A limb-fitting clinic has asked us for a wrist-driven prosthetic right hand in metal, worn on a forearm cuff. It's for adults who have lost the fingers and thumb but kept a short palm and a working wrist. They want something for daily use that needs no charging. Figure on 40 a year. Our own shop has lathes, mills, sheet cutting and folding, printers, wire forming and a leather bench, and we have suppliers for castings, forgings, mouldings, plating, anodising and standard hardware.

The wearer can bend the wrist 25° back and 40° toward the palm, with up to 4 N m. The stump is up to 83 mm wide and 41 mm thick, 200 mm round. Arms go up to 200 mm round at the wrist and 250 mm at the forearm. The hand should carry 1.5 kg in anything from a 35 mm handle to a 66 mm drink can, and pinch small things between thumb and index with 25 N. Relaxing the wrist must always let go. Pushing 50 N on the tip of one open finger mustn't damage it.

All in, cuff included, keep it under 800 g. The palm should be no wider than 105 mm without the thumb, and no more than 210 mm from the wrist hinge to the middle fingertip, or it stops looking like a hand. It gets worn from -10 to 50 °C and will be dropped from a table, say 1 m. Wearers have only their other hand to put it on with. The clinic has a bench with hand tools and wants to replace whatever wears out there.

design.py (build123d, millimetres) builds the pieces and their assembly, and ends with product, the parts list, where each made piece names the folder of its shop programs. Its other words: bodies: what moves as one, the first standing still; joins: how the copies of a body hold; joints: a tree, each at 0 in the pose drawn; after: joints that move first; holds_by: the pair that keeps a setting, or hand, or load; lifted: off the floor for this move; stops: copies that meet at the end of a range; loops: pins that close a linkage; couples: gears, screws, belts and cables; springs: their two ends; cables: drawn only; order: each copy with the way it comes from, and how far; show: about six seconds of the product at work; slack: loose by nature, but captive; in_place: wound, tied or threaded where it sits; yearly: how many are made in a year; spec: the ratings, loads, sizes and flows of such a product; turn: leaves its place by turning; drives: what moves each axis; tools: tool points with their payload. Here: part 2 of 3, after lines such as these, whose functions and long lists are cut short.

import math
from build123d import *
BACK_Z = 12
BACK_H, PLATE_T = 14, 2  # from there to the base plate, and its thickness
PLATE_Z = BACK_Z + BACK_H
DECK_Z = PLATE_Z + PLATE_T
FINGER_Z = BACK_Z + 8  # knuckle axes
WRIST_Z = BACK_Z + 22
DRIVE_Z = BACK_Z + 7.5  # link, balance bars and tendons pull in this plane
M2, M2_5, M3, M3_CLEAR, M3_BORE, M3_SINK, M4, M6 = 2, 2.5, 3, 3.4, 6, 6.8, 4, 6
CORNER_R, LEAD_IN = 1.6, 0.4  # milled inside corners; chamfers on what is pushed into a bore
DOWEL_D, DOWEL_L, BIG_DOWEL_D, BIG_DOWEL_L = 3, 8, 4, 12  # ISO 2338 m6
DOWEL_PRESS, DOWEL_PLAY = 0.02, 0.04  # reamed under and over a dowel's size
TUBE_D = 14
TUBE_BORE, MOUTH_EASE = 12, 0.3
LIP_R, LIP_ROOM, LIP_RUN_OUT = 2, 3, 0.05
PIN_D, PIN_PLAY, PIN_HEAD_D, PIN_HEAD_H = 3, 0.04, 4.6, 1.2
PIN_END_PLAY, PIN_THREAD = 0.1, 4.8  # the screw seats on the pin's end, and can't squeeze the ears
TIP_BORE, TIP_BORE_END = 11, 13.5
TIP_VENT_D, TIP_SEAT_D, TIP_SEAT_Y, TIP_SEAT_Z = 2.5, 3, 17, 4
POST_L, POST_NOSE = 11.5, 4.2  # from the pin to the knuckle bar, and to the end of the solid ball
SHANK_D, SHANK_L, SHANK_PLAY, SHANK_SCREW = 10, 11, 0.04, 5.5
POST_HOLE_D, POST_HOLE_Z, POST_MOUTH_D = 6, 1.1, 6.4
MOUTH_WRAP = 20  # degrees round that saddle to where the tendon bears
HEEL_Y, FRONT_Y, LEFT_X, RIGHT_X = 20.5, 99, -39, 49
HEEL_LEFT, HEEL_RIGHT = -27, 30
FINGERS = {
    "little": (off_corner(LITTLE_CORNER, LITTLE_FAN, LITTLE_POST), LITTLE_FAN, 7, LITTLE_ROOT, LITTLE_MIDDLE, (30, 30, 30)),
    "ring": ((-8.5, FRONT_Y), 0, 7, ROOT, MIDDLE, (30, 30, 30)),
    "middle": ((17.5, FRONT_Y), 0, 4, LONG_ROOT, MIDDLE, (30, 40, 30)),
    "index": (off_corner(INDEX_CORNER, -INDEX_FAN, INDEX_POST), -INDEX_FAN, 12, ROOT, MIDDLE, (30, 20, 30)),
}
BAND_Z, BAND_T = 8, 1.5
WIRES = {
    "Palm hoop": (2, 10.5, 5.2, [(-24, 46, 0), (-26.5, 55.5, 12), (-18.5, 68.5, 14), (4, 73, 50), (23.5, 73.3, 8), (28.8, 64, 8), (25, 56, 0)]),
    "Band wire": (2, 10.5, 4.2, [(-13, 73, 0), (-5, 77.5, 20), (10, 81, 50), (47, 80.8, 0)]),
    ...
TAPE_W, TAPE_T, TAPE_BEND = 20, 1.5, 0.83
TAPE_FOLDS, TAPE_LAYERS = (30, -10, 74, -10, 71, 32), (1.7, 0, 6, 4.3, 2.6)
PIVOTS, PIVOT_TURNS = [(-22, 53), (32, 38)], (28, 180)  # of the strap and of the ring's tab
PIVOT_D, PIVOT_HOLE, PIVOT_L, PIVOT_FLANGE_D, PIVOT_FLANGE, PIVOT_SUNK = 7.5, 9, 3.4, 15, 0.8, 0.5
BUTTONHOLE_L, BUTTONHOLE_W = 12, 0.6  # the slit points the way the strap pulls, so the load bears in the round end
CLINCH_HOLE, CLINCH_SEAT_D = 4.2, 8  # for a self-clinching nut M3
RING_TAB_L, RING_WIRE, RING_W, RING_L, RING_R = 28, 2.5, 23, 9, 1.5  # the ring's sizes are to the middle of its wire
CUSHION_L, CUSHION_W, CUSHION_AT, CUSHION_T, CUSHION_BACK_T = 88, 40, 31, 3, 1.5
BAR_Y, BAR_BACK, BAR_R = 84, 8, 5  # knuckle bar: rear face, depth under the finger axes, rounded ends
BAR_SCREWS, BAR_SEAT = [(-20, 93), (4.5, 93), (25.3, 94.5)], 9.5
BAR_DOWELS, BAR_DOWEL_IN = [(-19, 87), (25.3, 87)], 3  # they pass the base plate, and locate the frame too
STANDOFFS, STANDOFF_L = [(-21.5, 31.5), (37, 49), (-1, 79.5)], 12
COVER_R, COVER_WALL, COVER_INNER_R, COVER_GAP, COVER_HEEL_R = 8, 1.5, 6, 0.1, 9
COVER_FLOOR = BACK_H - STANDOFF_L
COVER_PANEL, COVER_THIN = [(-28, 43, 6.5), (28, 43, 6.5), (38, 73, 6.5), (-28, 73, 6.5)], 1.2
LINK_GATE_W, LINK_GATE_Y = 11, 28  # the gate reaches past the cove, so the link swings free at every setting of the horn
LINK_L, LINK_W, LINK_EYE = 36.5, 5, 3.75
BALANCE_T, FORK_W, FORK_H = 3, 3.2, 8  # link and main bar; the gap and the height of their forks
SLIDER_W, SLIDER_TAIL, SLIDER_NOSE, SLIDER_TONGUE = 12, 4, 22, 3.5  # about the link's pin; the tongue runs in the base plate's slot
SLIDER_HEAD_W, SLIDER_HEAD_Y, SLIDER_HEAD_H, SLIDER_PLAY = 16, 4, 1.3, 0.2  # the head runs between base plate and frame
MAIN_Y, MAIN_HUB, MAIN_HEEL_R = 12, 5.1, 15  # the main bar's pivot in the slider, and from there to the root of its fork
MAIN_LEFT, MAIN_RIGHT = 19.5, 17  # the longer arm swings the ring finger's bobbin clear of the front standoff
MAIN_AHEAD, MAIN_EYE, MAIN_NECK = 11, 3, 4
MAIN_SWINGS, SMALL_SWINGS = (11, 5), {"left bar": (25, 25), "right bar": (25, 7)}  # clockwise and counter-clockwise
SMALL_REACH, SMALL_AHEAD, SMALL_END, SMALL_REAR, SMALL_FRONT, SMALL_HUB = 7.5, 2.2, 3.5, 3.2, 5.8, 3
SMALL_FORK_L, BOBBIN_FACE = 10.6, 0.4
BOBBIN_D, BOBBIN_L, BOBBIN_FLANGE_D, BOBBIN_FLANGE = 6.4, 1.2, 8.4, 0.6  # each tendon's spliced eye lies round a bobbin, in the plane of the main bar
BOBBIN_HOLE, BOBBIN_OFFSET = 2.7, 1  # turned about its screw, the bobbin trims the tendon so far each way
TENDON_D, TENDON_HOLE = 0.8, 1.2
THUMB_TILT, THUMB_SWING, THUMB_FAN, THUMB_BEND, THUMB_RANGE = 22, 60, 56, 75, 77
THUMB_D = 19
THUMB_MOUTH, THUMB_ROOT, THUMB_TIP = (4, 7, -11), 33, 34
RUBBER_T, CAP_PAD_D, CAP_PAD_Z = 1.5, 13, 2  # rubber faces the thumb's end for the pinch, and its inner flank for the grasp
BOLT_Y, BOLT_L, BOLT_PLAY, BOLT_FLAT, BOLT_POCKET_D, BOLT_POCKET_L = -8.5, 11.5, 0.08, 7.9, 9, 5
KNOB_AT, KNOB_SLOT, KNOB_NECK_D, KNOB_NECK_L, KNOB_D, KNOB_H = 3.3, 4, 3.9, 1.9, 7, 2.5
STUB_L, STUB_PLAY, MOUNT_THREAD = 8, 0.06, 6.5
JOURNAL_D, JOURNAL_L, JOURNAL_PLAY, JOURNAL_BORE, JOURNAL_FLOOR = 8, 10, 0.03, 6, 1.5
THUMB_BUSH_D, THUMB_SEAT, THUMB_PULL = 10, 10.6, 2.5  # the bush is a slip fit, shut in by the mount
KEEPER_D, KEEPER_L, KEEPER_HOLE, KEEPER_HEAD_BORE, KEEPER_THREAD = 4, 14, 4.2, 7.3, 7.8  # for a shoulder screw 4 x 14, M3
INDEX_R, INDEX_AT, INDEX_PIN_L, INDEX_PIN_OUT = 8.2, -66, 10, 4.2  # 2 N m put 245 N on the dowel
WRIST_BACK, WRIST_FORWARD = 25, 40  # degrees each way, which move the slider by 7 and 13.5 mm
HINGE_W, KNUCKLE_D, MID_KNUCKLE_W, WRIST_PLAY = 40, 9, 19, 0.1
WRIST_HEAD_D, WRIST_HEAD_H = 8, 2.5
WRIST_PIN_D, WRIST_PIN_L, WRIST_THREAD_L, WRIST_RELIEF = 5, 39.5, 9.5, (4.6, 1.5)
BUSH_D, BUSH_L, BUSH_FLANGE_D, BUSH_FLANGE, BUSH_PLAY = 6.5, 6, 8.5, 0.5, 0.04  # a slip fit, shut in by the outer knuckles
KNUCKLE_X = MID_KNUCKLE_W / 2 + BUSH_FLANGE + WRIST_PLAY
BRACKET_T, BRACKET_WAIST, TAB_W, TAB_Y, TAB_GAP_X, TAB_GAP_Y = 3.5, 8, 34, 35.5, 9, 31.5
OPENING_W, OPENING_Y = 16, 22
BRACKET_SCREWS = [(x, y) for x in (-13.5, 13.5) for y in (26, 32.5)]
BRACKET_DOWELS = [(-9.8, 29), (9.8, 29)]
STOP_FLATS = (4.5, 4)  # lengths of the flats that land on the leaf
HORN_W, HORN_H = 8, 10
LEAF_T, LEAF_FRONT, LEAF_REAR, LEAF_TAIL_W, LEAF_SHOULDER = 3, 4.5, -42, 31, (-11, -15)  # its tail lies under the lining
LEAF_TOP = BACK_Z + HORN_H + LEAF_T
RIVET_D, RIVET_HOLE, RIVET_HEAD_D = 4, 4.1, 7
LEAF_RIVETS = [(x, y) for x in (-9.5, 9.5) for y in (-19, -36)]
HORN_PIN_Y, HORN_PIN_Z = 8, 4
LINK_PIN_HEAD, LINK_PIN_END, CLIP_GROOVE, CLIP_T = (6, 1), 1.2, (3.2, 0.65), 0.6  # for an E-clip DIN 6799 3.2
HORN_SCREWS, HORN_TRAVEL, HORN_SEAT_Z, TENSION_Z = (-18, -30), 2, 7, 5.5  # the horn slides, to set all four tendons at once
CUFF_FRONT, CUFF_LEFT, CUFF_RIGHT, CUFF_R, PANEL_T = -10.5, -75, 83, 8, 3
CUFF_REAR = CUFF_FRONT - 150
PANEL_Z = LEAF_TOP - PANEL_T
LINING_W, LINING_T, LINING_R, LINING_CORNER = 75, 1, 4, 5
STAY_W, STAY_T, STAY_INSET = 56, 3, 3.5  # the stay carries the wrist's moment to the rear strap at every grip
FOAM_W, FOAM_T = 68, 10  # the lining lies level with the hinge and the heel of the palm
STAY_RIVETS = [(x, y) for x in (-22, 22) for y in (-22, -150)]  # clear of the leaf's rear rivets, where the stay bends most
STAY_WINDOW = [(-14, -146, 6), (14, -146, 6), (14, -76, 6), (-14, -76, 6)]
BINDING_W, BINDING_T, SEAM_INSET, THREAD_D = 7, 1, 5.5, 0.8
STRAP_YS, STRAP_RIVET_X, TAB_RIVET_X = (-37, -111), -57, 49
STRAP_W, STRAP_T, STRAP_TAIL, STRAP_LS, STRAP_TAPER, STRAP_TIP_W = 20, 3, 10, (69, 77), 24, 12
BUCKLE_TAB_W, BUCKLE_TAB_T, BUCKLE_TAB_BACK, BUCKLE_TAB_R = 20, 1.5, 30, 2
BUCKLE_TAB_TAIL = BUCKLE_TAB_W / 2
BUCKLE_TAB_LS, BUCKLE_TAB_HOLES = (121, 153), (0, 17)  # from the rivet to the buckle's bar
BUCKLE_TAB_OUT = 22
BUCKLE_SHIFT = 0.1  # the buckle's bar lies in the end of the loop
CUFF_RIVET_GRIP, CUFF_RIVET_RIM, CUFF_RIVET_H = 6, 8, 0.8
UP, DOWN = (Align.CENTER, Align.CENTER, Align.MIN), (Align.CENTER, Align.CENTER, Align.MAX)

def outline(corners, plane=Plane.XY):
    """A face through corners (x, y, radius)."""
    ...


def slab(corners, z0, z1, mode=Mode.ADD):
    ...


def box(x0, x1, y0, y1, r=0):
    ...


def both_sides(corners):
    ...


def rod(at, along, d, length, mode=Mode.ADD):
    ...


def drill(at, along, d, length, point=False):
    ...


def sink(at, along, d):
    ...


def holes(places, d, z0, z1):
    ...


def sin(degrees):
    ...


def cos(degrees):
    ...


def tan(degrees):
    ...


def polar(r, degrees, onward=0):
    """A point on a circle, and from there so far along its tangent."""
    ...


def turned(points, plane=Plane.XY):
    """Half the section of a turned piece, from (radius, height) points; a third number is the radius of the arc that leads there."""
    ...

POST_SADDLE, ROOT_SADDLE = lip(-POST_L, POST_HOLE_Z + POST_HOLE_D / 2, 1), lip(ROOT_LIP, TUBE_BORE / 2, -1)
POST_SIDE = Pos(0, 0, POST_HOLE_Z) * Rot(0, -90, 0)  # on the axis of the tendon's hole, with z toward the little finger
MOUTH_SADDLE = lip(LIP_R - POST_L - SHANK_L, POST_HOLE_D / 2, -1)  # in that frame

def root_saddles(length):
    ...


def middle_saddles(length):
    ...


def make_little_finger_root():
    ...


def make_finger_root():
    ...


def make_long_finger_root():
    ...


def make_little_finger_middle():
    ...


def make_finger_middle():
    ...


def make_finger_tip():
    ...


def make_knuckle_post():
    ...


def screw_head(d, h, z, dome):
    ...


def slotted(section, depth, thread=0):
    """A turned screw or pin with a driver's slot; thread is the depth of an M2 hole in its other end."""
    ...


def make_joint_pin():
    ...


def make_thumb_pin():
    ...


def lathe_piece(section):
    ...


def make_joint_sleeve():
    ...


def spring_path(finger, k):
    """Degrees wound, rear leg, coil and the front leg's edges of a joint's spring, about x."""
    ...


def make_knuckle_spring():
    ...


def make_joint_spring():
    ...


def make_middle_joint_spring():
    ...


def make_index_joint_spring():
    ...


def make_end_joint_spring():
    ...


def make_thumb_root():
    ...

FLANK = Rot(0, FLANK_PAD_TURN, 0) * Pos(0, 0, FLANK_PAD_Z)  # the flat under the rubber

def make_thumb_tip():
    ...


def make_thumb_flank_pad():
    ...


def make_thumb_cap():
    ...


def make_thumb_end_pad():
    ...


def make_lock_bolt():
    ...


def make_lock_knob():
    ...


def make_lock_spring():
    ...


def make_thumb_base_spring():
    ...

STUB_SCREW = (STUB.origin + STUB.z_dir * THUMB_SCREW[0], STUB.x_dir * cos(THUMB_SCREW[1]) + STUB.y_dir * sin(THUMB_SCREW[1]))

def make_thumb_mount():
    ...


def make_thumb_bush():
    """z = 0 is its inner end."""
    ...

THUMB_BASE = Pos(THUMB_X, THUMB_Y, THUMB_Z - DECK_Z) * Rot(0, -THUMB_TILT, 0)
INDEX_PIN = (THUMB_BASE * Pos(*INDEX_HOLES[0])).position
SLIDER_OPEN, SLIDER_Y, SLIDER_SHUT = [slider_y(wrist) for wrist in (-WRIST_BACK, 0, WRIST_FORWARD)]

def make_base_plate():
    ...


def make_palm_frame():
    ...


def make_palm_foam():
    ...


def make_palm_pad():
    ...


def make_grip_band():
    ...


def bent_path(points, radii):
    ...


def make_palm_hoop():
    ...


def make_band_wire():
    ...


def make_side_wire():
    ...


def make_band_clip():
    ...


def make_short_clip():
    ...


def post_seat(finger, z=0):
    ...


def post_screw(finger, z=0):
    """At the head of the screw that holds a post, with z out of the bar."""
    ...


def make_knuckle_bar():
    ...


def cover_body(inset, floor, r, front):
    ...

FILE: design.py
def make_back_cover():
    with BuildPart() as cover:
        add(cover_body(0, 0, COVER_R, BAR_Y - 2 * COVER_GAP))
        add(cover_body(COVER_WALL, COVER_FLOOR, COVER_INNER_R, FRONT_Y), mode=Mode.SUBTRACT)
        slab(COVER_PANEL, COVER_THIN, BACK_H, Mode.SUBTRACT)
        holes(PIVOTS[1:], CLINCH_SEAT_D, COVER_THIN, BACK_H)
        holes(PIVOTS, CLINCH_HOLE, 0, COVER_THIN)
        slab(box(-LINK_GATE_W / 2, LINK_GATE_W / 2, 0, LINK_GATE_Y, 3.2), 0, BACK_H, Mode.SUBTRACT)
        holes(STANDOFFS, M3_CLEAR, 0, COVER_FLOOR)
        for x, y in STANDOFFS:
            sink((x, y, 0), (0, 0, 1), M3_SINK)
    return cover.part


# ---- Link and balancer ----
def make_link():
    """x runs from the horn's pin to the slider's."""
    with BuildPart() as link:
        with BuildSketch() as plan:
            Rectangle(LINK_L, LINK_W, align=(Align.MIN, Align.CENTER))
            with Locations((0, 0), (LINK_L, 0)):
                Circle(LINK_EYE)
            fillet([v for v in plan.vertices() if abs(abs(v.Y) - LINK_W / 2) < 0.01], LINK_EYE)
        extrude(amount=BALANCE_T)
        holes([(0, 0), (LINK_L, 0)], BIG_DOWEL_D + DOWEL_PLAY, 0, BALANCE_T)
    return link.part


def link_fork(pin, way, r=0):
    """The gap for an eye of the link, open toward that way along y."""
    ends = sorted((pin - way * (LINK_EYE + FORK_W / 2), pin + way * 3 * LINK_EYE))
    return box(-FORK_W / 2, FORK_W / 2, *ends, r)


def link_pin_section():
    """z = 0 is under the head."""
    r, (head, head_h), (groove, groove_w) = (BIG_DOWEL_D - PIN_PLAY) / 2, LINK_PIN_HEAD, CLIP_GROOVE
    near = -HORN_W - PIN_END_PLAY
    end = near - groove_w - LINK_PIN_END
    return [(0, end), (r - MOUTH_EASE, end), (r, end + MOUTH_EASE), (r, near - groove_w), (groove / 2, near - groove_w), (groove / 2, near), (r, near), (r, 0), *screw_head(head, head_h, 0, 0.5)]


def make_link_pin():
    return lathe_piece(link_pin_section())


SLIDER_PINS_Z = DRIVE_Z - DECK_Z
SLIDER_FORK, SLIDER_FORK_END = link_fork(0, -1, FORK_W / 2 - 0.05), MAIN_Y + MAIN_HUB


def make_slider():
    """The origin is over the link's pin, on the face that runs on the base plate."""
    half, bottom = SLIDER_W / 2, SLIDER_PINS_Z - FORK_H / 2
    with BuildPart() as slider:
        slab(box(-half, half, -SLIDER_TAIL, SLIDER_NOSE, 1), bottom, 0)
        slab(box(-SLIDER_HEAD_W / 2, SLIDER_HEAD_W / 2, SLIDER_HEAD_Y, SLIDER_NOSE, CORNER_R), 0, SLIDER_HEAD_H)
        slab(box(-half, half, -SLIDER_TAIL, SLIDER_HEAD_Y), -SLIDER_PLAY, 0, Mode.SUBTRACT)
        slab(box(-half, half, SLIDER_FORK_END, SLIDER_NOSE), bottom, -SLIDER_TONGUE, Mode.SUBTRACT)
        slab(box(-half, half, MAIN_Y - MAIN_HUB, SLIDER_NOSE), SLIDER_PINS_Z - FORK_W / 2, SLIDER_PINS_Z + FORK_W / 2, Mode.SUBTRACT)
        slab(SLIDER_FORK, bottom, SLIDER_HEAD_H, Mode.SUBTRACT)
        holes([(0, MAIN_Y)], BIG_DOWEL_D - DOWEL_PRESS, bottom, SLIDER_HEAD_H)
        drill((-half, 0, SLIDER_PINS_Z), (1, 0, 0), BIG_DOWEL_D - DOWEL_PRESS, SLIDER_W)
    return slider.part


MAIN_ENDS = {"left bar": (-MAIN_LEFT, MAIN_AHEAD), "right bar": (MAIN_RIGHT, MAIN_AHEAD)}


def main_bar_end(name):
    """From right to left over an eye: the shoulders on both sides of it stop the small bar."""
    x0, y0 = MAIN_ENDS[name]
    sides = []
    for side, swing in zip((1, -1), SMALL_SWINGS[name]):
        shoulder = lambda u: (x0 + side * (u * cos(swing) - SMALL_REAR * sin(swing)), y0 - u * sin(swing) - SMALL_REAR * cos(swing))
        sides.append([(*shoulder(SMALL_REACH + 1.5), 1), (*shoulder((MAIN_NECK / 2 + SMALL_REAR * sin(swing)) / cos(swing)), 0.4),
                      (x0 + side * MAIN_EYE, y0 - 1, 2), (x0 + side * MAIN_EYE, y0 + MAIN_EYE, MAIN_EYE - 0.05)])
    return [*sides[0], *sides[1][::-1]]


def make_main_balance_bar():
    """Its rear edge is two flats, which land on the root of the slider's fork."""
    front = [*main_bar_end("right bar"), *main_bar_end("left bar")]
    right, left = MAIN_SWINGS
    rear = lambda x, swing, r: (x, x * tan(swing) - MAIN_HUB / cos(swing), r)
    heel = MAIN_HUB * (1 / cos(right) - 1 / cos(left)) / (tan(right) + tan(left))
    with BuildPart() as bar:
        slab([rear(heel, right, MAIN_HEEL_R), rear(front[0][0], right, 2), *front, rear(front[-1][0], -left, 2)], 0, BALANCE_T)
        holes([(0, 0)], BIG_DOWEL_D + DOWEL_PLAY, 0, BALANCE_T)
        holes(MAIN_ENDS.values(), DOWEL_D + DOWEL_PLAY, 0, BALANCE_T)
    return bar.part


TENDON_SCREWS = [(-SMALL_REACH, SMALL_AHEAD), (SMALL_REACH, SMALL_AHEAD)]
SMALL_FORK = box(-SMALL_FORK_L / 2, SMALL_FORK_L / 2, -FORK_W / 2, FORK_W / 2, FORK_W / 2 - 0.05)
SMALL_FORK_END = MAIN_EYE + 0.3


def make_small_balance_bar():
    """The origin is in the middle of its fork."""
    end, half = SMALL_REACH + SMALL_END, FORK_H / 2
    with BuildPart() as bar:
        slab(box(-end, end, -SMALL_REAR, SMALL_FRONT, 3), -half, half)
        for side in (-1, 1):
            slab(box(side * SMALL_HUB, side * end, -SMALL_FRONT, SMALL_FRONT), -half, -BOBBIN_FACE, Mode.SUBTRACT)
        extrude(outline(SMALL_FORK, Plane.XZ.offset(-SMALL_FORK_END)), amount=FORK_H, dir=(0, -1, 0), mode=Mode.SUBTRACT)
        holes([(0, 0)], DOWEL_D - DOWEL_PRESS, -half, half)
        holes(TENDON_SCREWS, M2_5, -half, half)
    return bar.part


def bobbin_section():
    """z = 0 is the face that the screw clamps to the bar."""
    r, flange, top = BOBBIN_D / 2, BOBBIN_FLANGE_D / 2, BOBBIN_L + BOBBIN_FLANGE
    return [(0, 0), (r, 0), (r, BOBBIN_L), (flange, BOBBIN_L), (flange, top), (0, top)]


def make_tendon_bobbin():
    with BuildPart() as bobbin:
        revolve(turned(bobbin_section(), Plane.XZ), axis=Axis.Z)
        holes([(-BOBBIN_OFFSET, 0)], BOBBIN_HOLE, 0, BOBBIN_L + BOBBIN_FLANGE)
    return bobbin.part


# ---- Wrist: origins on the wrist axis ----
def wrist_pin_section():
    """z = 0 is under the head. The thread lies in the near knuckle, so that the whole journal bears the shear and the fork is not squeezed."""
    r, m, end, (relief, relief_l) = (WRIST_PIN_D - PIN_PLAY) / 2, M6 / 2, -WRIST_PIN_L, WRIST_RELIEF
    return [(0, end), (r - LEAD_IN, end), (r, end + LEAD_IN), (r, -WRIST_THREAD_L), (m, m - r - WRIST_THREAD_L), (m, -relief_l), (relief / 2, -relief_l), (relief / 2, 0),
            *screw_head(WRIST_HEAD_D, WRIST_HEAD_H, 0, 1.5)]


def bracket_plan():
    w, heel, tab, gap, opening = HINGE_W / 2, HEEL_Y - 0.2, TAB_W / 2, TAB_GAP_X, OPENING_W / 2
    half = lambda end: [(opening, OPENING_Y, 7.5), (opening, 12.5, 4), (KNUCKLE_X, 8.5, 4), (KNUCKLE_X, 0, 0), (w, 0, 0), (w, BRACKET_WAIST, 8), (end, heel, 0.5),
                        (tab, heel, CORNER_R), (tab, TAB_Y, 2), (gap, TAB_Y, 1), (gap, TAB_GAP_Y, 2.1)]
    return half(HEEL_RIGHT) + [(-x, y, r) for x, y, r in half(-HEEL_LEFT)[::-1]]


def knuckle_profile():
    """An outer knuckle, with the two flats that land on the cuff leaf."""
    r, back, forward = WRIST_Z - LEAF_TOP, WRIST_BACK - 90, -WRIST_FORWARD - 90
    ahead, behind, top = polar(r, back, STOP_FLATS[0]), polar(r, forward, -STOP_FLATS[1]), DECK_Z + BRACKET_T - WRIST_Z
    points = [behind, polar(r, forward), polar(r, back), ahead, (ahead[0], top), (behind[0], top)]
    with BuildSketch(Plane.YZ) as profile:
        Circle(KNUCKLE_D / 2)
        Rectangle(KNUCKLE_D, -top, align=(Align.CENTER, Align.MAX))
        Polygon(*points, align=None)
    return profile.sketch


def make_wrist_bracket():
    seat = DECK_Z - WRIST_Z
    with BuildPart() as bracket:
        slab(bracket_plan(), seat, seat + BRACKET_T)
        for x in (-HINGE_W / 2, KNUCKLE_X):
            extrude(Pos(x, 0, 0) * knuckle_profile(), amount=HINGE_W / 2 - KNUCKLE_X, dir=(1, 0, 0))
        drill((0, 0, 0), (-1, 0, 0), WRIST_PIN_D, HINGE_W)
        drill((0, 0, 0), (1, 0, 0), M6, HINGE_W)
        holes(BRACKET_SCREWS, M3, seat, seat + BRACKET_T)
        holes(BRACKET_DOWELS, DOWEL_D - DOWEL_PRESS, seat, seat + BRACKET_T)
    return bracket.part


def make_cuff_leaf():
    top = LEAF_TOP - WRIST_Z
    with BuildPart() as leaf:
        slab(both_sides([(LEAF_TAIL_W / 2, LEAF_REAR, 2), (LEAF_TAIL_W / 2, LEAF_SHOULDER[1], 5), (HINGE_W / 2, LEAF_SHOULDER[0], 2), (HINGE_W / 2, LEAF_FRONT, 1.5)]), top - LEAF_T, top)
        slab(box(-MID_KNUCKLE_W / 2, MID_KNUCKLE_W / 2, -KNUCKLE_D / 2, KNUCKLE_D / 2), top, 0)
        rod((-MID_KNUCKLE_W / 2, 0, 0), (1, 0, 0), KNUCKLE_D, MID_KNUCKLE_W)
        drill((-HINGE_W / 2, 0, 0), (1, 0, 0), BUSH_D, HINGE_W)
        holes(LEAF_RIVETS, RIVET_HOLE, top - LEAF_T, top)
        holes([(0, y) for y in HORN_SCREWS], M3, top - LEAF_T, top)
    return leaf.part


def make_wrist_pin():
    return slotted(wrist_pin_section(), WRIST_HEAD_H / 3)


def bush_section():
    r, bore = (BUSH_D - BUSH_PLAY) / 2, WRIST_PIN_D / 2
    return [(bore, -BUSH_L), (r - 0.2, -BUSH_L), (r, 0.5 - BUSH_L), (r, 0), (BUSH_FLANGE_D / 2, 0), (BUSH_FLANGE_D / 2, BUSH_FLANGE), (bore, BUSH_FLANGE)]


def make_wrist_bush():
    return lathe_piece(bush_section())


def make_horn():
    """Slides under the cuff leaf, drawn back by the tension screw; z = 0 is its underside."""
    nose = HORN_PIN_Y + HORN_PIN_Z
    with BuildPart() as horn:
        extrude(outline([(LEAF_REAR, 0, 0), (nose, 0, 3.8), (nose, 7, 3.8), (LEAF_FRONT, HORN_H, 3), (LEAF_REAR, HORN_H, 0)], Plane.YZ), amount=HORN_W / 2, both=True)
        slab(link_fork(HORN_PIN_Y, 1), 0, HORN_H, Mode.SUBTRACT)
        drill((-HORN_W, HORN_PIN_Y, HORN_PIN_Z), (1, 0, 0), BIG_DOWEL_D, 2 * HORN_W)
        for d, height in ((M3_CLEAR, HORN_H), (M3_BORE, HORN_SEAT_Z)):
            with BuildSketch():
                with Locations(*[(0, y) for y in HORN_SCREWS]):
                    SlotCenterToCenter(2 * HORN_TRAVEL, d, rotation=90)
            extrude(amount=height, mode=Mode.SUBTRACT)
        drill((0, LEAF_REAR, TENSION_Z), (0, 1, 0), M4, HORN_SCREWS[1] - LEAF_REAR)
    return horn.part


# ---- Cuff ----
STAY, FOAM = [box(-w / 2, w / 2, CUFF_REAR + STAY_INSET, CUFF_FRONT - STAY_INSET + 1, 4) for w in (STAY_W, FOAM_W)]
LINING_H = STAY_T + FOAM_T + LINING_T


def make_cuff_stay():
    with BuildPart() as stay:
        slab(STAY, 0, STAY_T)
        slab(STAY_WINDOW, 0, STAY_T, Mode.SUBTRACT)
        holes([*LEAF_RIVETS, *STAY_RIVETS], RIVET_HOLE, 0, STAY_T)
        holes([(0, y) for y in HORN_SCREWS], M3_CLEAR, 0, STAY_T)
    return stay.part


def make_cuff_panel():
    tail, screw, end = LEAF_TAIL_W / 2 + 0.5, HORN_W / 2 + 1.5, LEAF_REAR - 0.5
    notch = both_sides([(HINGE_W / 2 + 2, CUFF_FRONT, 1), (tail, LEAF_SHOULDER[1] - 0.5, 5), (tail, end, 2), (screw, end, 1), (screw, end - 13, 3)])
    with BuildPart() as panel:
        slab([(CUFF_LEFT, CUFF_REAR, CUFF_R), (CUFF_RIGHT, CUFF_REAR, CUFF_R), (CUFF_RIGHT, CUFF_FRONT, CUFF_R), *notch, (CUFF_LEFT, CUFF_FRONT, CUFF_R)], 0, PANEL_T)
        holes([*STAY_RIVETS, *[(x, y) for x in (STRAP_RIVET_X, TAB_RIVET_X) for y in STRAP_YS]], RIVET_HOLE, 0, PANEL_T)
    return panel.part


def make_foam_pad():
    with BuildPart() as foam:
        slab(FOAM, 0, FOAM_T)
        holes([*LEAF_RIVETS, *STAY_RIVETS], RIVET_HEAD_D + 1, 0, FOAM_T)
    return foam.part


def pillow(inset):
    with BuildPart() as shape:
        slab(box(inset - LINING_W / 2, LINING_W / 2 - inset, CUFF_REAR + inset, CUFF_FRONT - inset, LINING_CORNER - inset), 0, LINING_H - inset)
        fillet(shape.edges().group_by(Axis.Z)[-1], LINING_R - inset)
    return shape.part


def make_lining():
    with BuildPart() as lining:
        add(pillow(0))
        add(pillow(LINING_T), mode=Mode.SUBTRACT)
    return lining.part


def flap_edge(side, inset):
    """Round a flap of the cuff from the lining and back to it, so far inside the edge."""
    start, x, r = math.copysign(LINING_W / 2 + 0.3, side), side - math.copysign(inset, side), CUFF_R - inset
    return [(start, CUFF_FRONT - inset, 0), (x, CUFF_FRONT - inset, r), (x, CUFF_REAR + inset, r), (start, CUFF_REAR + inset, 0)]


def binding(side):
    with BuildPart() as strip:
        slab([*flap_edge(side, 0), *flap_edge(side, BINDING_W)[::-1]], 0, BINDING_T)
    return strip.part


def make_left_binding():
    return binding(CUFF_LEFT)


def make_right_binding():
    return binding(CUFF_RIGHT)


def seam(side):
    corners = flap_edge(side, SEAM_INSET)
    with BuildPart() as thread:
        with BuildLine() as path:
            FilletPolyline(*[c[:2] for c in corners], radius=corners[1][2])
        with BuildSketch(Plane(path.line @ 0, z_dir=path.line % 0)):
            Circle(THREAD_D / 2)
        sweep()
    return thread.part


def cuff_strap(length):
    """The origin is at its rivet."""
    w, tip = STRAP_W / 2, STRAP_TIP_W / 2
    with BuildPart() as strap:
        slab([(STRAP_TAIL, -w, 4), (STRAP_TAIL, w, 4), (STRAP_TAPER - length, w, 60), (-length, tip, 5), (-length, -tip, 5), (STRAP_TAPER - length, -w, 60)], 0, STRAP_T)
        holes([(0, 0)], RIVET_HOLE, 0, STRAP_T)
    return strap.part


def make_strap():
    return cuff_strap(STRAP_LS[0])


def make_long_strap():
    return cuff_strap(STRAP_LS[1])


# A tab is a strip laid double, with an eye at the fold. Each of its runs is a straight length, and the radius and angle of the bend after it.
EYE_R, LAYER_PITCH = BUCKLE_TAB_R + BUCKLE_TAB_T / 2, BUCKLE_TAB_T + 0.02
EYE_SLOPE = (2 * EYE_R * cos(BUCKLE_TAB_BACK) - LAYER_PITCH) / sin(BUCKLE_TAB_BACK)
EYE_L = 2 * EYE_R * sin(BUCKLE_TAB_BACK) + EYE_SLOPE * cos(BUCKLE_TAB_BACK)
TUCK_R = (PANEL_Z - BUCKLE_TAB_T) / 2
TUCKED_LS = [length - BUCKLE_TAB_OUT - math.pi * (TUCK_R - LAYER_PITCH / 2) for length in BUCKLE_TAB_LS]


def eye_runs(length, *then):
    return [(length, EYE_R, -180 - BUCKLE_TAB_BACK), (EYE_SLOPE, EYE_R, BUCKLE_TAB_BACK), (length - EYE_L, *then)]


def tucked_runs(length):
    top = BUCKLE_TAB_TAIL + BUCKLE_TAB_OUT
    return [(top, TUCK_R, -180), *eye_runs(length, TUCK_R - LAYER_PITCH, 180), (top,)]


def folded_tab(runs, places, d):
    """The origin is at its first hole, on its upper face."""
    t = BUCKLE_TAB_T
    here, heading = Vector(-BUCKLE_TAB_TAIL, -t / 2), Vector(1, 0)
    with BuildLine() as path:
        for straight, *bend in runs:
            edge = Line(here, here + heading * straight)
            if bend:
                edge = JernArc(edge @ 1, heading, *bend)
            here, heading = edge @ 1, edge % 1
    with BuildPart() as tab:
        with BuildSketch(Plane.YZ.offset(-BUCKLE_TAB_TAIL)):
            with Locations((0, -t / 2)):
                Rectangle(BUCKLE_TAB_W, t)
        sweep(path=Plane.XZ * path.wire())
        holes([(x, 0) for x in places], d, -3 * t, 0)
        with BuildSketch():  # the round tail
            Rectangle(BUCKLE_TAB_W, 2 * BUCKLE_TAB_W, align=(Align.MAX, Align.CENTER))
            Circle(BUCKLE_TAB_TAIL, mode=Mode.SUBTRACT)
        extrude(amount=-3 * t, mode=Mode.SUBTRACT)
    return tab.part


def make_short_buckle_tab():
    return folded_tab(tucked_runs(TUCKED_LS[0]), BUCKLE_TAB_HOLES, RIVET_HOLE)


def make_buckle_tab():
    return folded_tab(tucked_runs(TUCKED_LS[1]), BUCKLE_TAB_HOLES, RIVET_HOLE)


# ---- Stump strap: origins at the pivots, on the back of the hand ----
def make_ring_tab():
    return folded_tab(eye_runs(BUCKLE_TAB_TAIL + RING_TAB_L), [0], PIVOT_HOLE)


def pivot_section():
    """The screw clamps it to the cover, and the strap turns freely under its flange."""
    r, bore, flange, top, mouth = PIVOT_D / 2, M3_CLEAR / 2, PIVOT_FLANGE_D / 2, PIVOT_L + PIVOT_FLANGE, M3_SINK / 2 + PIVOT_SUNK
    return [(bore, 0), (r - MOUTH_EASE, 0), (r, MOUTH_EASE), (r, PIVOT_L), (flange, PIVOT_L), (flange, top - MOUTH_EASE), (flange - MOUTH_EASE, top), (mouth, top), (bore, top - mouth + bore)]


def make_strap_pivot():
    return lathe_piece(pivot_section())


def cushion(t):
    with BuildPart() as layer:
        with BuildSketch():
            SlotOverall(CUSHION_L, CUSHION_W)
        extrude(amount=t)
    return layer.part


def make_strap_cushion():
    return cushion(CUSHION_T)


def make_cushion_back():
    return cushion(CUSHION_BACK_T)


# ---- Bought parts ----
def make_buckle():
    """Sliding-bar buckle for a 20 mm strap; the origin is in the bar that the tab holds."""
    with BuildPart() as buckle:
        slab(box(-1.5, 17, -13.5, 13.5, 3), -1.4, 1.4)
        slab(box(1.5, 14, -10.1, 10.1, 1), -1.4, 1.4, Mode.SUBTRACT)
        fillet(buckle.edges().filter_by(Plane.XY), 0.9)
        rod((8, -12, 0), (0, 1, 0), 2.4, 24)
    return buckle.part


def make_cuff_rivet():
    """Tubular rivet, as set."""
    rim, r, h, grip = CUFF_RIVET_RIM / 2, RIVET_D / 2, CUFF_RIVET_H, CUFF_RIVET_GRIP
    return lathe_piece([(r - 0.5, -grip - h), (rim - h, -grip - h), (rim, -grip, h), (r, -grip), (r, 0), (rim, 0), (rim - h, h, h), (r + 0.3, h), (r - 0.5, 0, h)])


def make_stump_strap():
    """Its end is laid double and sewn round a buttonhole, so it comes off its pivot to be washed or renewed."""
    points = [(x, 0, -depth - TAPE_T / 2) for k, depth in enumerate(TAPE_LAYERS) for x in TAPE_FOLDS[k:k + 2]]
    with BuildPart() as strap:
        with BuildSketch(Plane(points[0], x_dir=(0, 1, 0), z_dir=(-1, 0, 0))):
            Rectangle(TAPE_W, TAPE_T)
        sweep(path=Wire(bent_path(points, [TAPE_BEND] * len(points))))
        holes([(0, 0)], PIVOT_HOLE, -PIVOT_L, 0)
        slab(box(0, BUTTONHOLE_L, -BUTTONHOLE_W / 2, BUTTONHOLE_W / 2), -PIVOT_L, 0, Mode.SUBTRACT)
    return strap.part


def make_strap_ring():
    """Welded wire loop for a 20 mm strap; the origin is in the bar that the tab holds."""
    with BuildPart() as ring:
        with BuildSketch(Plane.XZ):
            Circle(RING_WIRE / 2)
        sweep(path=outline(box(0, RING_L, -RING_W / 2, RING_W / 2, RING_R)).wire())
    return ring.part


def make_clinch_nut():
    """Self-clinching nut M3."""
    return lathe_piece([(1.5, -0.9), (2.1, -0.9), (2.1, 0), (3.15, 0), (3.15, 1.5), (1.5, 1.5)])


def solid_rivet(grip):
    return lathe_piece([(0, -grip - 2.4), (3.5, -grip, 3.75), (2, -grip), (2, 0), (3.5, 0), (0, 2.4, 3.75)])


def screw(head, key, socket_top, socket_depth, d, length):
    with BuildPart() as part:
        revolve(turned([(0, -length), (0.38 * d, -length), (d / 2, 0.12 * d - length), *head], Plane.XZ), axis=Axis.Z)
        with BuildSketch(Plane.XY.offset(socket_top)):
            RegularPolygon(key / 2, 6, major_radius=False)
        extrude(amount=-socket_depth, mode=Mode.SUBTRACT)
    return part.part


def cap_screw(d, length):
    """ISO 4762."""
    head, key = {M3: (2.75, 2.5), M4: (3.5, 3)}[d]
    return screw([(d / 2, 0), (head, 0), (head, 0.9 * d), (head - 0.1 * d, d), (0, d)], key, d, d / 2, d, length)


def button_screw(length):
    """ISO 7380 M3."""
    return screw([(1.5, 0), (2.85, 0), (2.85, 0.25), (1.2, 1.65, 3), (0, 1.65)], 2, 1.65, 1.05, M3, length)


def make_tendon_screw():
    """ISO 7380 M2.5 x 6."""
    return screw([(1.25, 0), (2.35, 0), (2.35, 0.2), (0.95, 1.4, 2.5), (0, 1.4)], 1.5, 1.4, 0.9, M2_5, 6)

def make_keeper_screw():
    """Shoulder screw 4 x 14, M3; z = 0 is the shoulder's end."""
    r, top = KEEPER_D / 2, KEEPER_L + 3
    return screw([(1.5, -1.5), (1.1, -1.5), (1.1, 0), (r, 0), (r, KEEPER_L), (3.5, KEEPER_L), (3.5, top - 0.3), (3.2, top), (0, top)], 2, top, 1.5, M3, 7)


def make_pin_screw():
    """ISO 7045 M2 x 4."""
    with BuildPart() as part:
        revolve(turned([(0, -4), (0.75, -4), (1, -3.76), (1, 0), (2, 0), (2, 0.7), (1.2, 1.6, 1.2), (0, 1.6)], Plane.XZ), axis=Axis.Z)
        with BuildSketch(Plane.XY.offset(1.6)):
            Rectangle(2, 0.5)
            Rectangle(0.5, 2)
        extrude(amount=-1, mode=Mode.SUBTRACT)
    return part.part


def make_link_clip():
    """DIN 6799 3.2."""
    with BuildPart() as clip:
        with BuildSketch():
            Circle(3.5)
            Circle(CLIP_GROOVE[0] / 2, mode=Mode.SUBTRACT)
            Rectangle(4, 2.8, align=(Align.MIN, Align.CENTER), mode=Mode.SUBTRACT)
        extrude(amount=CLIP_T)
    return clip.part


def make_countersunk_screw():
    """ISO 10642 M3 x 6."""
    return screw([(1.5, -1.86), (3.36, 0), (0, 0)], 2, 0, 1.1, M3, 6)


def make_lock_nut():
    """ISO 4035 M4."""
    with BuildPart() as nut:
        with BuildSketch():
            RegularPolygon(3.5, 6, major_radius=False)
            Circle(M4 / 2, mode=Mode.SUBTRACT)
        extrude(amount=2)
    return nut.part


def washer(hole, d, t):
    """ISO 7093."""
    return lathe_piece([(hole / 2, 0), (d / 2, 0), (d / 2, t), (hole / 2, t)])


def dowel(d, length):
    """ISO 2338."""
    r, c = d / 2, d / 10
    return lathe_piece([(0, 0), (r - c, 0), (r, c), (r, length - c), (r - c, length), (0, length)])


def make_standoff():
    across, stud, pitch = 5.5, 6, 0.5
    with BuildPart() as standoff:
        Cylinder(0.59 * across, STANDOFF_L, align=UP)
        chamfer(standoff.edges().filter_by(GeomType.CIRCLE), 0.08 * across)  # turned ends, which cut the hexagon's corners
        with BuildSketch():
            RegularPolygon(across / 2, 6, major_radius=False, rotation=30)
        extrude(amount=STANDOFF_L, mode=Mode.INTERSECT)
        drill((0, 0, STANDOFF_L), (0, 0, -1), M3, stud)
        Cylinder(M3 / 2 - 0.65 * pitch, 1.5 * pitch, align=DOWN)  # undercut
        rod((0, 0, -1.5 * pitch), (0, 0, -1), M3, stud - 1.5 * pitch)
        chamfer(standoff.edges().group_by(Axis.Z)[0], 0.6 * pitch)
    return standoff.part


# ---- Where everything stands ----
ALONG_X, ALONG_Y, AGAINST_Y, FLIP = Rot(0, 90, 0), Rot(-90, 0, 0), Rot(90, 0, 0), Rot(180, 0, 0)


def chain(finger):
    """The frames of post, root, middle and tip."""
    root, middle, bends = FINGERS[finger][3:]
    frames = [post_seat(finger, FINGER_Z) * Pos(0, POST_L, 0)]
    for length, bend in zip((0, root, middle), bends):
        frames.append(frames[-1] * Pos(0, length, 0) * Rot(bend, 0, 0))
    return frames


CHAIN = {finger: chain(finger) for finger in FINGERS}
JOINTS = [(finger, k) for finger in FINGERS for k in range(3)]
BEFORE = {(finger, k): CHAIN[finger][k + 1] * Rot(-FINGERS[finger][5][k], 0, 0) for finger, k in JOINTS}  # on the pin, along the piece before
OWN_SPRING = {("middle", 1): "Middle joint spring-1", ("index", 1): "Index joint spring-1"}
PLAIN_SPRING = [(finger, 1) for finger in FINGERS if (finger, 1) not in OWN_SPRING]
BACK, DECK, WRIST = Pos(0, 0, BACK_Z), Pos(0, 0, DECK_Z), Pos(0, 0, WRIST_Z)
MOUNT = DECK * THUMB_BASE
THUMB = MOUNT * Pos(*THUMB_MOUTH) * Rot(0, 0, -THUMB_FAN) * Rot(0, -90, 0) * Pos(0, THUMB_ROOT, 0)
THUMB_END = THUMB * Rot(THUMB_BEND, 0, 0)
BOLT = THUMB * Pos(0, BOLT_Y, 0)
LOCK_SPRING = THUMB * Pos(0, STUB_L - THUMB_ROOT, 0) * ALONG_Y
BASE_SPRING = MOUNT * Pos(0, JOURNAL_FLOOR - JOURNAL_L, 0) * ALONG_Y
HORN_PIN, SLIDER_PIN = BACK * Pos(0, HORN_PIN_Y, HORN_PIN_Z), Pos(0, SLIDER_Y, DRIVE_Z)
LINK = HORN_PIN * Plane((-BALANCE_T / 2, 0, 0), x_dir=SLIDER_PIN.position - HORN_PIN.position, z_dir=(1, 0, 0)).location
LINK_PIN = HORN_PIN * ALONG_X * Pos(0, 0, HORN_W / 2)
MAIN_BAR = SLIDER_PIN * Pos(0, MAIN_Y, 0)
SMALL_BARS = {name: MAIN_BAR * Pos(*end) for name, end in MAIN_ENDS.items()}
TENDON_ENDS = [bar * Pos(x, y, -BOBBIN_FACE) * Rot(0, 0, 0 if x > 0 else 180) * FLIP for bar in SMALL_BARS.values() for x, y in TENDON_SCREWS]
BOBBINS = [place * Pos(BOBBIN_OFFSET, 0, 0) for place in TENDON_ENDS]
THUMB_SCREW_AT = MOUNT * Plane(STUB_SCREW[0] + STUB_SCREW[1] * THUMB_D / 2, z_dir=STUB_SCREW[1]).location
TABS = [Pos(TAB_RIVET_X, y, PANEL_Z) for y in STRAP_YS]
TAPE, RING_TAB = [BACK * Pos(*pivot) * Rot(0, 0, turn) for pivot, turn in zip(PIVOTS, PIVOT_TURNS)]
TENSION_Y = HORN_SCREWS[1] - 2.75 - 16  # its tip bears on the head of the rear horn screw

if __name__ == "__main__":
    post, root, middle, tip = make_knuckle_post(), make_finger_root(), make_finger_middle(), make_finger_tip()
    pin, pin_screw, sleeve, knuckle_spring, spring = make_joint_pin(), make_pin_screw(), make_joint_sleeve(), make_knuckle_spring(), make_joint_spring()
    button, sunk, bar_screw, horn_screw = button_screw(6), make_countersunk_screw(), cap_screw(M3, 16), cap_screw(M3, 6)
    small_bar, bush, standoff, small_dowel, big_dowel = make_small_balance_bar(), make_wrist_bush(), make_standoff(), dowel(DOWEL_D, DOWEL_L), dowel(BIG_DOWEL_D, BIG_DOWEL_L)
    tendon_screw, bobbin, end_spring, pivot, clinch_nut = make_tendon_screw(), make_tendon_bobbin(), make_end_joint_spring(), make_strap_pivot(), make_clinch_nut()
    buckle, cuff_rivet, leaf_rivet, rivet_washer = make_buckle(), make_cuff_rivet(), solid_rivet(LEAF_T + STAY_T), washer(4.3, 12, 1)
    stay_rivet = solid_rivet(STAY_T + PANEL_T + 1)
    assembly = Compound(children=[
        Pos(0, 0, PANEL_Z) * make_cuff_panel(),  # Cuff panel-1
        Pos(0, 0, LEAF_TOP) * make_cuff_stay(),  # Cuff stay-1
        Pos(0, 0, LEAF_TOP + STAY_T) * make_foam_pad(),  # Foam pad-1
        Pos(0, 0, LEAF_TOP) * make_lining(),  # Lining-1
        Pos(0, 0, LEAF_TOP) * make_left_binding(),  # Left binding-1
        Pos(0, 0, LEAF_TOP) * make_right_binding(),  # Right binding-1
        Pos(0, 0, LEAF_TOP + BINDING_T + THREAD_D / 4) * seam(CUFF_LEFT),  # Left seam-1
        Pos(0, 0, LEAF_TOP + BINDING_T + THREAD_D / 4) * seam(CUFF_RIGHT),  # Right seam-1
        Pos(STRAP_RIVET_X, STRAP_YS[0], PANEL_Z - STRAP_T) * make_strap(),  # Strap-1
        Pos(STRAP_RIVET_X, STRAP_YS[1], PANEL_Z - STRAP_T) * make_long_strap(),  # Long strap-1
        TABS[0] * make_short_buckle_tab(),  # Short buckle tab-1
        TABS[1] * make_buckle_tab(),  # Buckle tab-1
        *[place * Pos(BUCKLE_TAB_OUT - length - BUCKLE_SHIFT, 0, BUCKLE_TAB_T + BUCKLE_TAB_R - PANEL_Z) * Rot(0, 0, 180) * buckle for place, length in zip(TABS, TUCKED_LS)],  # Buckle
        *[Pos(x, y, LEAF_TOP) * cuff_rivet for x in (STRAP_RIVET_X, TAB_RIVET_X) for y in STRAP_YS],  # Cuff rivet
        *[Pos(x, y, LEAF_TOP + STAY_T) * stay_rivet for x, y in STAY_RIVETS],  # Stay rivet
        *[Pos(x, y, PANEL_Z - 1) * rivet_washer for x, y in STAY_RIVETS],  # Rivet washer
        WRIST * make_cuff_leaf(),  # Cuff leaf-1
        *[Pos(x, y, LEAF_TOP + STAY_T) * leaf_rivet for x, y in LEAF_RIVETS],  # Leaf rivet
        *[WRIST * Rot(0, turn, 0) * Pos(0, 0, MID_KNUCKLE_W / 2) * bush for turn in (-90, 90)],  # Wrist bush
        BACK * make_horn(),  # Horn-1
        *[BACK * Pos(0, y, HORN_SEAT_Z) * FLIP * horn_screw for y in HORN_SCREWS],  # Horn screw
        BACK * Pos(0, TENSION_Y, TENSION_Z) * AGAINST_Y * cap_screw(M4, 16),  # Tension screw-1
        BACK * Pos(0, LEAF_REAR, TENSION_Z) * AGAINST_Y * make_lock_nut(),  # Lock nut-1
        LINK_PIN * make_link_pin(),  # Link pin-1
        LINK_PIN * Pos(0, 0, -HORN_W - PIN_END_PLAY - CLIP_GROOVE[1]) * make_link_clip(),  # Link clip-1
        LINK * make_link(),  # Link-1
        WRIST * make_wrist_bracket(),  # Wrist bracket-1
        WRIST * Pos(HINGE_W / 2, 0, 0) * ALONG_X * make_wrist_pin(),  # Wrist pin-1
        Pos(0, 0, PLATE_Z) * make_base_plate(),  # Base plate-1
        DECK * make_palm_frame(),  # Palm frame-1
        DECK * Pos(0, 0, BAND_Z) * make_palm_foam(),  # Palm foam-1
        DECK * Pos(0, 0, BAND_Z) * make_palm_pad(),  # Palm pad-1
        DECK * Pos(0, 0, BAND_Z) * make_grip_band(),  # Grip band-1
        DECK * make_palm_hoop(),  # Palm hoop-1
        DECK * make_band_wire(),  # Band wire-1
        DECK * make_side_wire(),  # Side wire-1
        DECK * make_band_clip(),  # Band clip-1
        DECK * make_short_clip(),  # Short clip-1
        BACK * make_back_cover(),  # Back cover-1
        *[place * Pos(0, 0, COVER_THIN) * clinch_nut for place in (TAPE, RING_TAB)],  # Clinch nut
        *[place * FLIP * pivot for place in (TAPE, RING_TAB)],  # Strap pivot
        TAPE * make_stump_strap(),  # Stump strap-1
        TAPE * Pos(CUSHION_AT, 0, CUSHION_T - BACK_Z) * make_cushion_back(),  # Cushion back-1
        TAPE * Pos(CUSHION_AT, 0, -BACK_Z) * make_strap_cushion(),  # Strap cushion-1
        RING_TAB * make_ring_tab(),  # Ring tab-1
        RING_TAB * Pos(RING_TAB_L + BUCKLE_TAB_R - RING_WIRE / 2, 0, -BUCKLE_TAB_T - BUCKLE_TAB_R) * make_strap_ring(),  # Strap ring-1
        Pos(0, 0, FINGER_Z) * make_knuckle_bar(),  # Knuckle bar-1
        MOUNT * Pos(0, -JOURNAL_L, 0) * ALONG_Y * make_thumb_bush(),  # Thumb bush-1
        DECK * Pos(INDEX_PIN) * Pos(0, INDEX_PIN_OUT, 0) * AGAINST_Y * dowel(BIG_DOWEL_D, INDEX_PIN_L),  # Thumb dowel-1
        MOUNT * Pos(0, -THUMB_SEAT, 0) * ALONG_Y * make_keeper_screw(),  # Keeper screw-1
        BASE_SPRING * make_thumb_base_spring(),  # Thumb base spring-1
        *[Pos(x, y, PLATE_Z - BAR_SEAT) * FLIP * bar_screw for x, y in BAR_SCREWS],  # Bar screw
        *[Pos(x, y, PLATE_Z - 0.5) * small_dowel for x, y in BRACKET_DOWELS],  # Dowel
        *[Pos(x, y, PLATE_Z - BAR_DOWEL_IN) * small_dowel for x, y in BAR_DOWELS],  # Dowel
        *[place * Pos(0, 0, -FORK_H / 2) * small_dowel for place in SMALL_BARS.values()],  # Dowel
        *[Pos(x, y, PLATE_Z) * FLIP * standoff for x, y in STANDOFFS],  # Standoff
        *[post_screw(finger, FINGER_Z) * sunk for finger in FINGERS],  # Countersunk screw
        *[BACK * Pos(x, y, 0.04) * FLIP * sunk for x, y in STANDOFFS],  # Countersunk screw
        *[place * FLIP * Pos(0, 0, PIVOT_L + PIVOT_FLANGE - PIVOT_SUNK - 0.04) * sunk for place in (TAPE, RING_TAB)],  # Countersunk screw
        *[Pos(x, y, PLATE_Z) * FLIP * button for x, y in BRACKET_SCREWS],  # Button screw
        THUMB_SCREW_AT * button,  # Button screw-5
        DECK * Pos(0, SLIDER_Y, 0) * make_slider(),  # Slider-1
        SLIDER_PIN * ALONG_X * Pos(0, 0, -BIG_DOWEL_L / 2) * big_dowel,  # Slider dowel-1
        MAIN_BAR * Pos(0, 0, -FORK_H / 2) * big_dowel,  # Slider dowel-2
        MAIN_BAR * Pos(0, 0, -BALANCE_T / 2) * make_main_balance_bar(),  # Main balance bar-1
        *[place * small_bar for place in SMALL_BARS.values()],  # Small balance bar
        *[place * bobbin for place in BOBBINS],  # Tendon bobbin
        *[place * Pos(0, 0, BOBBIN_L + BOBBIN_FLANGE) * tendon_screw for place in TENDON_ENDS],  # Tendon screw
        *[CHAIN[finger][0] * post for finger in FINGERS],  # Knuckle post
        CHAIN["little"][1] * make_little_finger_root(),  # Little finger root-1
        CHAIN["middle"][1] * make_long_finger_root(),  # Long finger root-1
        *[CHAIN[finger][1] * root for finger in ("ring", "index")],  # Finger root
        CHAIN["little"][2] * make_little_finger_middle(),  # Little finger middle-1
        *[CHAIN[finger][2] * middle for finger in ("ring", "middle", "index")],  # Finger middle
        *[CHAIN[finger][3] * tip for finger in FINGERS],  # Finger tip
        *[BEFORE[joint] * ALONG_X * pin for joint in JOINTS],  # Joint pin
        *[BEFORE[joint] * ALONG_X * sleeve for joint in JOINTS],  # Joint sleeve
        *[BEFORE[joint] * ALONG_X * FLIP * Pos(0, 0, (TUBE_D + PIN_END_PLAY) / 2) * pin_screw for joint in JOINTS],  # Pin screw
        THUMB * ALONG_X * FLIP * Pos(0, 0, (THUMB_D + PIN_END_PLAY) / 2) * pin_screw,  # Pin screw-13
        *[BEFORE[finger, 0] * knuckle_spring for finger in FINGERS],  # Knuckle spring
        *[BEFORE[joint] * spring for joint in PLAIN_SPRING],  # Joint spring
        BEFORE["middle", 1] * make_middle_joint_spring(),  # Middle joint spring-1
        BEFORE["index", 1] * make_index_joint_spring(),  # Index joint spring-1
        *[BEFORE[finger, 2] * end_spring for finger in FINGERS],  # End joint spring
        MOUNT * make_thumb_mount(),  # Thumb mount-1
        THUMB * make_thumb_root(),  # Thumb root-1
        THUMB_END * make_thumb_tip(),  # Thumb tip-1
        THUMB_END * Pos(0, THUMB_TIP, 0) * ALONG_Y * make_thumb_cap(),  # Thumb cap-1
        THUMB_END * Pos(0, THUMB_TIP + CAP_PAD_Z, 0) * ALONG_Y * make_thumb_end_pad(),  # Thumb end pad-1
        THUMB_END * FLANK * make_thumb_flank_pad(),  # Thumb flank pad-1
        THUMB * ALONG_X * make_thumb_pin(),  # Thumb pin-1
        BOLT * make_lock_bolt(),  # Lock bolt-1
        BOLT * Pos(-BOLT_FLAT, -KNOB_AT, 0) * ALONG_X * FLIP * make_lock_knob(),  # Lock knob-1
        LOCK_SPRING * make_lock_spring(),  # Lock spring-1
    ])


# ---- How it goes together and works ----
def at(place, *point):
    return [round(v, 3) for v in (place * Pos(*point)).position]


def way(place, *direction):
    return [round(v, 5) for v in (place * Pos(*direction)).position - place.position]


def copies(name, first, last=None):
    return [f"{name}-{k}" for k in range(first, (last or first) + 1)]


def made(folder, material, finish, **more):
    return {"folder": folder, "material": material, "finish": finish, **more}


def stainless(standard):
    return {"bought": standard, "material": "stainless steel", "finish": "stainless steel"}


def thread(male, d, start, end):
    return {"male": male, "d": d, "pitch": {M3: 0.5, M6: 1}[d], "from": list(start), "to": list(end)}


def put(names, side=(0, 0, 1), travel=30, **more):
    return {"put": [names] if isinstance(names, str) else list(names), "from": list(side), "travel": travel, **more}


STEEL, TOUGH_STEEL, BRONZE, NICKEL_SILVER = "stainless steel 303", "stainless steel 304", "phosphor bronze", "nickel silver"
ALLOY, STRONG_ALLOY = "aluminium 6061-T6", "aluminium 7075-T6"
BRIGHT, BRIGHT_ALLOY = "polished stainless steel", "polished aluminium"
HARD_COAT = "#66666b aluminium"  # 30 microns of hard anodising, with all fits and threads masked
BLACK_LEATHER, WIRE_STEEL = "#16181f leather", "stainless spring steel 301"
ABOVE, BELOW, AHEAD = (0, 0, 1), (0, 0, -1), (0, 1, 0)
PARTS, JOINT_NAMES = ("root", "middle", "tip"), ("knuckle", "middle joint", "end joint")
TUBES = {"little": ["Knuckle post-1", "Little finger root-1", "Little finger middle-1", "Finger tip-1"],
         "ring": ["Knuckle post-2", "Finger root-1", "Finger middle-1", "Finger tip-2"],
         "middle": ["Knuckle post-3", "Long finger root-1", "Finger middle-2", "Finger tip-3"],
         "index": ["Knuckle post-4", "Finger root-2", "Finger middle-3", "Finger tip-4"]}
NUMBER = {joint: n for n, joint in enumerate(JOINTS, 1)}
SPRING = {**{(finger, k): f"{name}-{n}" for k, name in ((0, "Knuckle spring"), (2, "End joint spring")) for n, finger in enumerate(FINGERS, 1)},
          **{joint: f"Joint spring-{n}" for n, joint in enumerate(PLAIN_SPRING, 1)}, **OWN_SPRING}
WIRE_COPIES = [f"{name}-1" for name in WIRES]
TAB_COPIES = [(1, "Short buckle tab-1"), (2, "Buckle tab-1")]
SHARE = {finger: 27.5 if finger == "little" else 30 for finger in FINGERS}  # degrees at most that a joint opens; the short little finger meets the palm first
PINCH, GRASP = 13.4, 0  # the wrist's angles at which the index meets the thumb, and the fingers a can


def body(finger, k):
    return "palm" if k < 0 else f"{finger} {PARTS[k]}"


def joint_name(finger, k):
    return f"{finger} {JOINT_NAMES[k]}"


def in_ball(finger, k):
    """What sits in the ball end before a joint."""
    return [f"Joint sleeve-{NUMBER[finger, k]}", SPRING[finger, k]] if k < 3 else []


def spring_ends(finger, k):
    rear, _, front = spring_path(finger, k)[1:]
    place = BEFORE[finger, k]
    return {"copy": SPRING[finger, k], "from": [body(finger, k - 1), at(place, *(rear @ 0))], "to": [body(finger, k), at(place, *(front[-1] @ 1))]}


def finger_tendon(n, finger):
    frames, (root, middle), bar = CHAIN[finger], FINGERS[finger][3:5], list(SMALL_BARS)[n // 2]
    under = lambda k, saddle: (body(finger, k - 1), at(frames[k], 0, saddle[0], saddle[1] - LIP_R - TENDON_D / 2))
    off, along = polar(LIP_R + TENDON_D / 2, MOUTH_WRAP)
    mouth = at(frames[0] * POST_SIDE, 0, MOUTH_SADDLE[0] - along, MOUTH_SADDLE[1] - off) if finger == "middle" else at(frames[0], 0, -POST_L - SHANK_L, POST_HOLE_Z + 1)
    centre, r = BOBBINS[n].position, (BOBBIN_D + TENDON_D) / 2
    eye = Pos(centre) * Pos(0, 0, -BOBBIN_L / 2) * Rot(0, 0, math.degrees(math.atan2(centre.X - mouth[0], mouth[1] - centre.Y)))  # it points at its post
    throat = (bar, at(eye, 0, 2 * r, 0))
    run = [throat, *[(bar, at(eye, *polar(r, turn), 0)) for turn in range(150, 391, 30)], throat, ("palm", mouth), under(0, POST_SADDLE),
           *[under(1, saddle) for saddle in root_saddles(root)], under(2, *middle_saddles(middle)),
           *[(body(finger, 2), at(frames[3], 0, y, TIP_SEAT_Z)) for y in (TIP_BORE_END, TIP_SEAT_Y + 1)]]
    points = [Vector(point) for _, point in run]
    ways = [(after - before).normalized() for before, after in zip([points[0], *points], [*points[1:], points[-1]])]
    return {"d": TENDON_D, "finish": "#26262b fabric", "through": [[name, point, [round(v, 4) for v in along]] for (name, point), along in zip(run, ways)]}


def finger_steps(finger):
    frames, tubes, steps = CHAIN[finger], TUBES[finger], []
    for k in range(3):
        n, before = NUMBER[finger, k], BEFORE[finger, k]
        steps += [put(SPRING[finger, k], way(before, 0, 1, 0), 25), put(f"Joint sleeve-{n}", way(before, 1, 0, 0), 14), put(tubes[k + 1], way(frames[k + 1], 0, 1, 0), 25),
                  put(f"Joint pin-{n}", way(before, 1, 0, 0), 18), put(f"Pin screw-{n}", way(before, -1, 0, 0), 8)]
    return [{"put": [tubes[0]]}, *steps]


product = {
    "name": "Wrist-driven prosthetic hand",
    "yearly": 40,
    # All screws but the tension screw go in with medium thread lock, the standoffs, lock knob and wrist pin too. All pins, bushes, the slider and the bolt are greased.
    "pieces": {
        "Cuff panel": made("cuff_panel", "leather", BLACK_LEATHER),
        "Cuff stay": made("cuff_stay", STRONG_ALLOY, HARD_COAT),
        "Foam pad": made("foam_pad", "foam", "white foam"),
        "Lining": made("lining", "leather", "#b9b6b4 leather"),
        "Left binding": made("left_binding", "leather", BLACK_LEATHER),
        "Right binding": made("right_binding", "leather", BLACK_LEATHER),
        "Left seam": {"bought": "waxed polyester saddler's thread 0.8, left seam", "material": "fabric", "finish": "#77777d fabric", "grams": 0.3},
        "Right seam": {"bought": "waxed polyester saddler's thread 0.8, right seam", "material": "fabric", "finish": "#77777d fabric", "grams": 0.3},
        "Strap": made("strap", "leather", BLACK_LEATHER),
        "Long strap": made("long_strap", "leather", BLACK_LEATHER),
        "Short buckle tab": made("short_buckle_tab", "leather", BLACK_LEATHER),
        "Buckle tab": made("buckle_tab", "leather", BLACK_LEATHER),
        "Buckle": {"bought": "sliding-bar buckle for a 20 mm strap, nickel-plated zinc", "material": "zinc", "finish": "nickel", "grams": 4.5},
        "Cuff rivet": {"bought": "tubular rivet 4 x 8, head 8, nickel-plated brass", "material": "brass", "finish": "nickel", "grams": 0.8},
        "Stay rivet": {"bought": "RIVET 4x7"},
        "Rivet washer": {"bought": "large or penny washer ISO7093 M4, 12 x 1, zinc steel", "material": "mild steel", "finish": "zinc steel", "grams": 0.77},
        "Cuff leaf": made("cuff_leaf", STRONG_ALLOY, HARD_COAT),
        "Leaf rivet": {"bought": "RIVET 4x6"},
        "Wrist bush": made("wrist_bush", BRONZE, "bronze"),
        "Horn": made("horn", STRONG_ALLOY, HARD_COAT),
        "Horn screw": stainless("ISO4762 M3x6"),
        "Tension screw": stainless("ISO4762 M4x16"),
        "Lock nut": stainless("ISO4035 M4"),
        "Link pin": made("link_pin", STEEL, "stainless steel"),
        "Link clip": stainless("DIN6799 3.2"),
        "Link": made("link", NICKEL_SILVER, "nickel"),
        "Wrist bracket": made("wrist_bracket", STRONG_ALLOY, HARD_COAT, threads=[thread(False, M6, (HINGE_W / 2, 0, 0), (KNUCKLE_X, 0, 0))]),
        "Wrist pin": made("wrist_pin", STEEL, BRIGHT, threads=[thread(True, M6, (0, 0, -WRIST_RELIEF[1]), (0, 0, -WRIST_THREAD_L))]),
        "Base plate": made("base_plate", STRONG_ALLOY, HARD_COAT),
        "Palm frame": made("palm_frame", ALLOY, BRIGHT_ALLOY),
        "Stump strap": {"bought": "hook-and-loop cinch strap 20 x 1.5, 335 long, loop face with a hook end", "material": "fabric", "finish": "#16181f fabric", "grams": 4},
        "Cushion back": made("cushion_back", "leather", BLACK_LEATHER),
        "Strap cushion": made("strap_cushion", "felt", "#55565c felt"),
        "Ring tab": made("ring_tab", "leather", BLACK_LEATHER),
        "Strap ring": {"bought": "welded rectangular loop for a 20 mm strap, 2.5 mm stainless wire", "material": "stainless steel", "finish": "stainless steel", "grams": 2.4},
        "Strap pivot": made("strap_pivot", STEEL, "stainless steel"),
        "Clinch nut": stainless("CLINCH M3"),
        "Palm foam": made("palm_foam", "foam", "white foam"),
        "Palm pad": made("palm_pad", "fabric", "#55565c fabric"),  # knitted, with a PTFE face on which the stump slides
        "Grip band": made("grip_band", "rubber", "black rubber"),
        **{name: made(name.lower().replace(" ", "_"), TOUGH_STEEL, BRIGHT) for name in WIRES},
        "Back cover": made("back_cover", ALLOY, BRIGHT_ALLOY),
        "Knuckle bar": made("knuckle_bar", ALLOY, BRIGHT_ALLOY),
        "Thumb bush": made("thumb_bush", BRONZE, "bronze"),
        "Thumb dowel": {"bought": "ISO2338 4x10"},
        "Keeper screw": {"bought": "shoulder screw 4 x 14, M3, stainless", "material": "stainless steel", "finish": "stainless steel", "grams": 2.5,
                         "threads": [thread(True, M3, (0, 0, -1.5), (0, 0, -7))]},
        "Thumb base spring": made("thumb_base_spring", WIRE_STEEL, "stainless steel"),
        "Bar screw": stainless("ISO4762 M3x16"),
        "Dowel": {"bought": "ISO2338 3x8"},
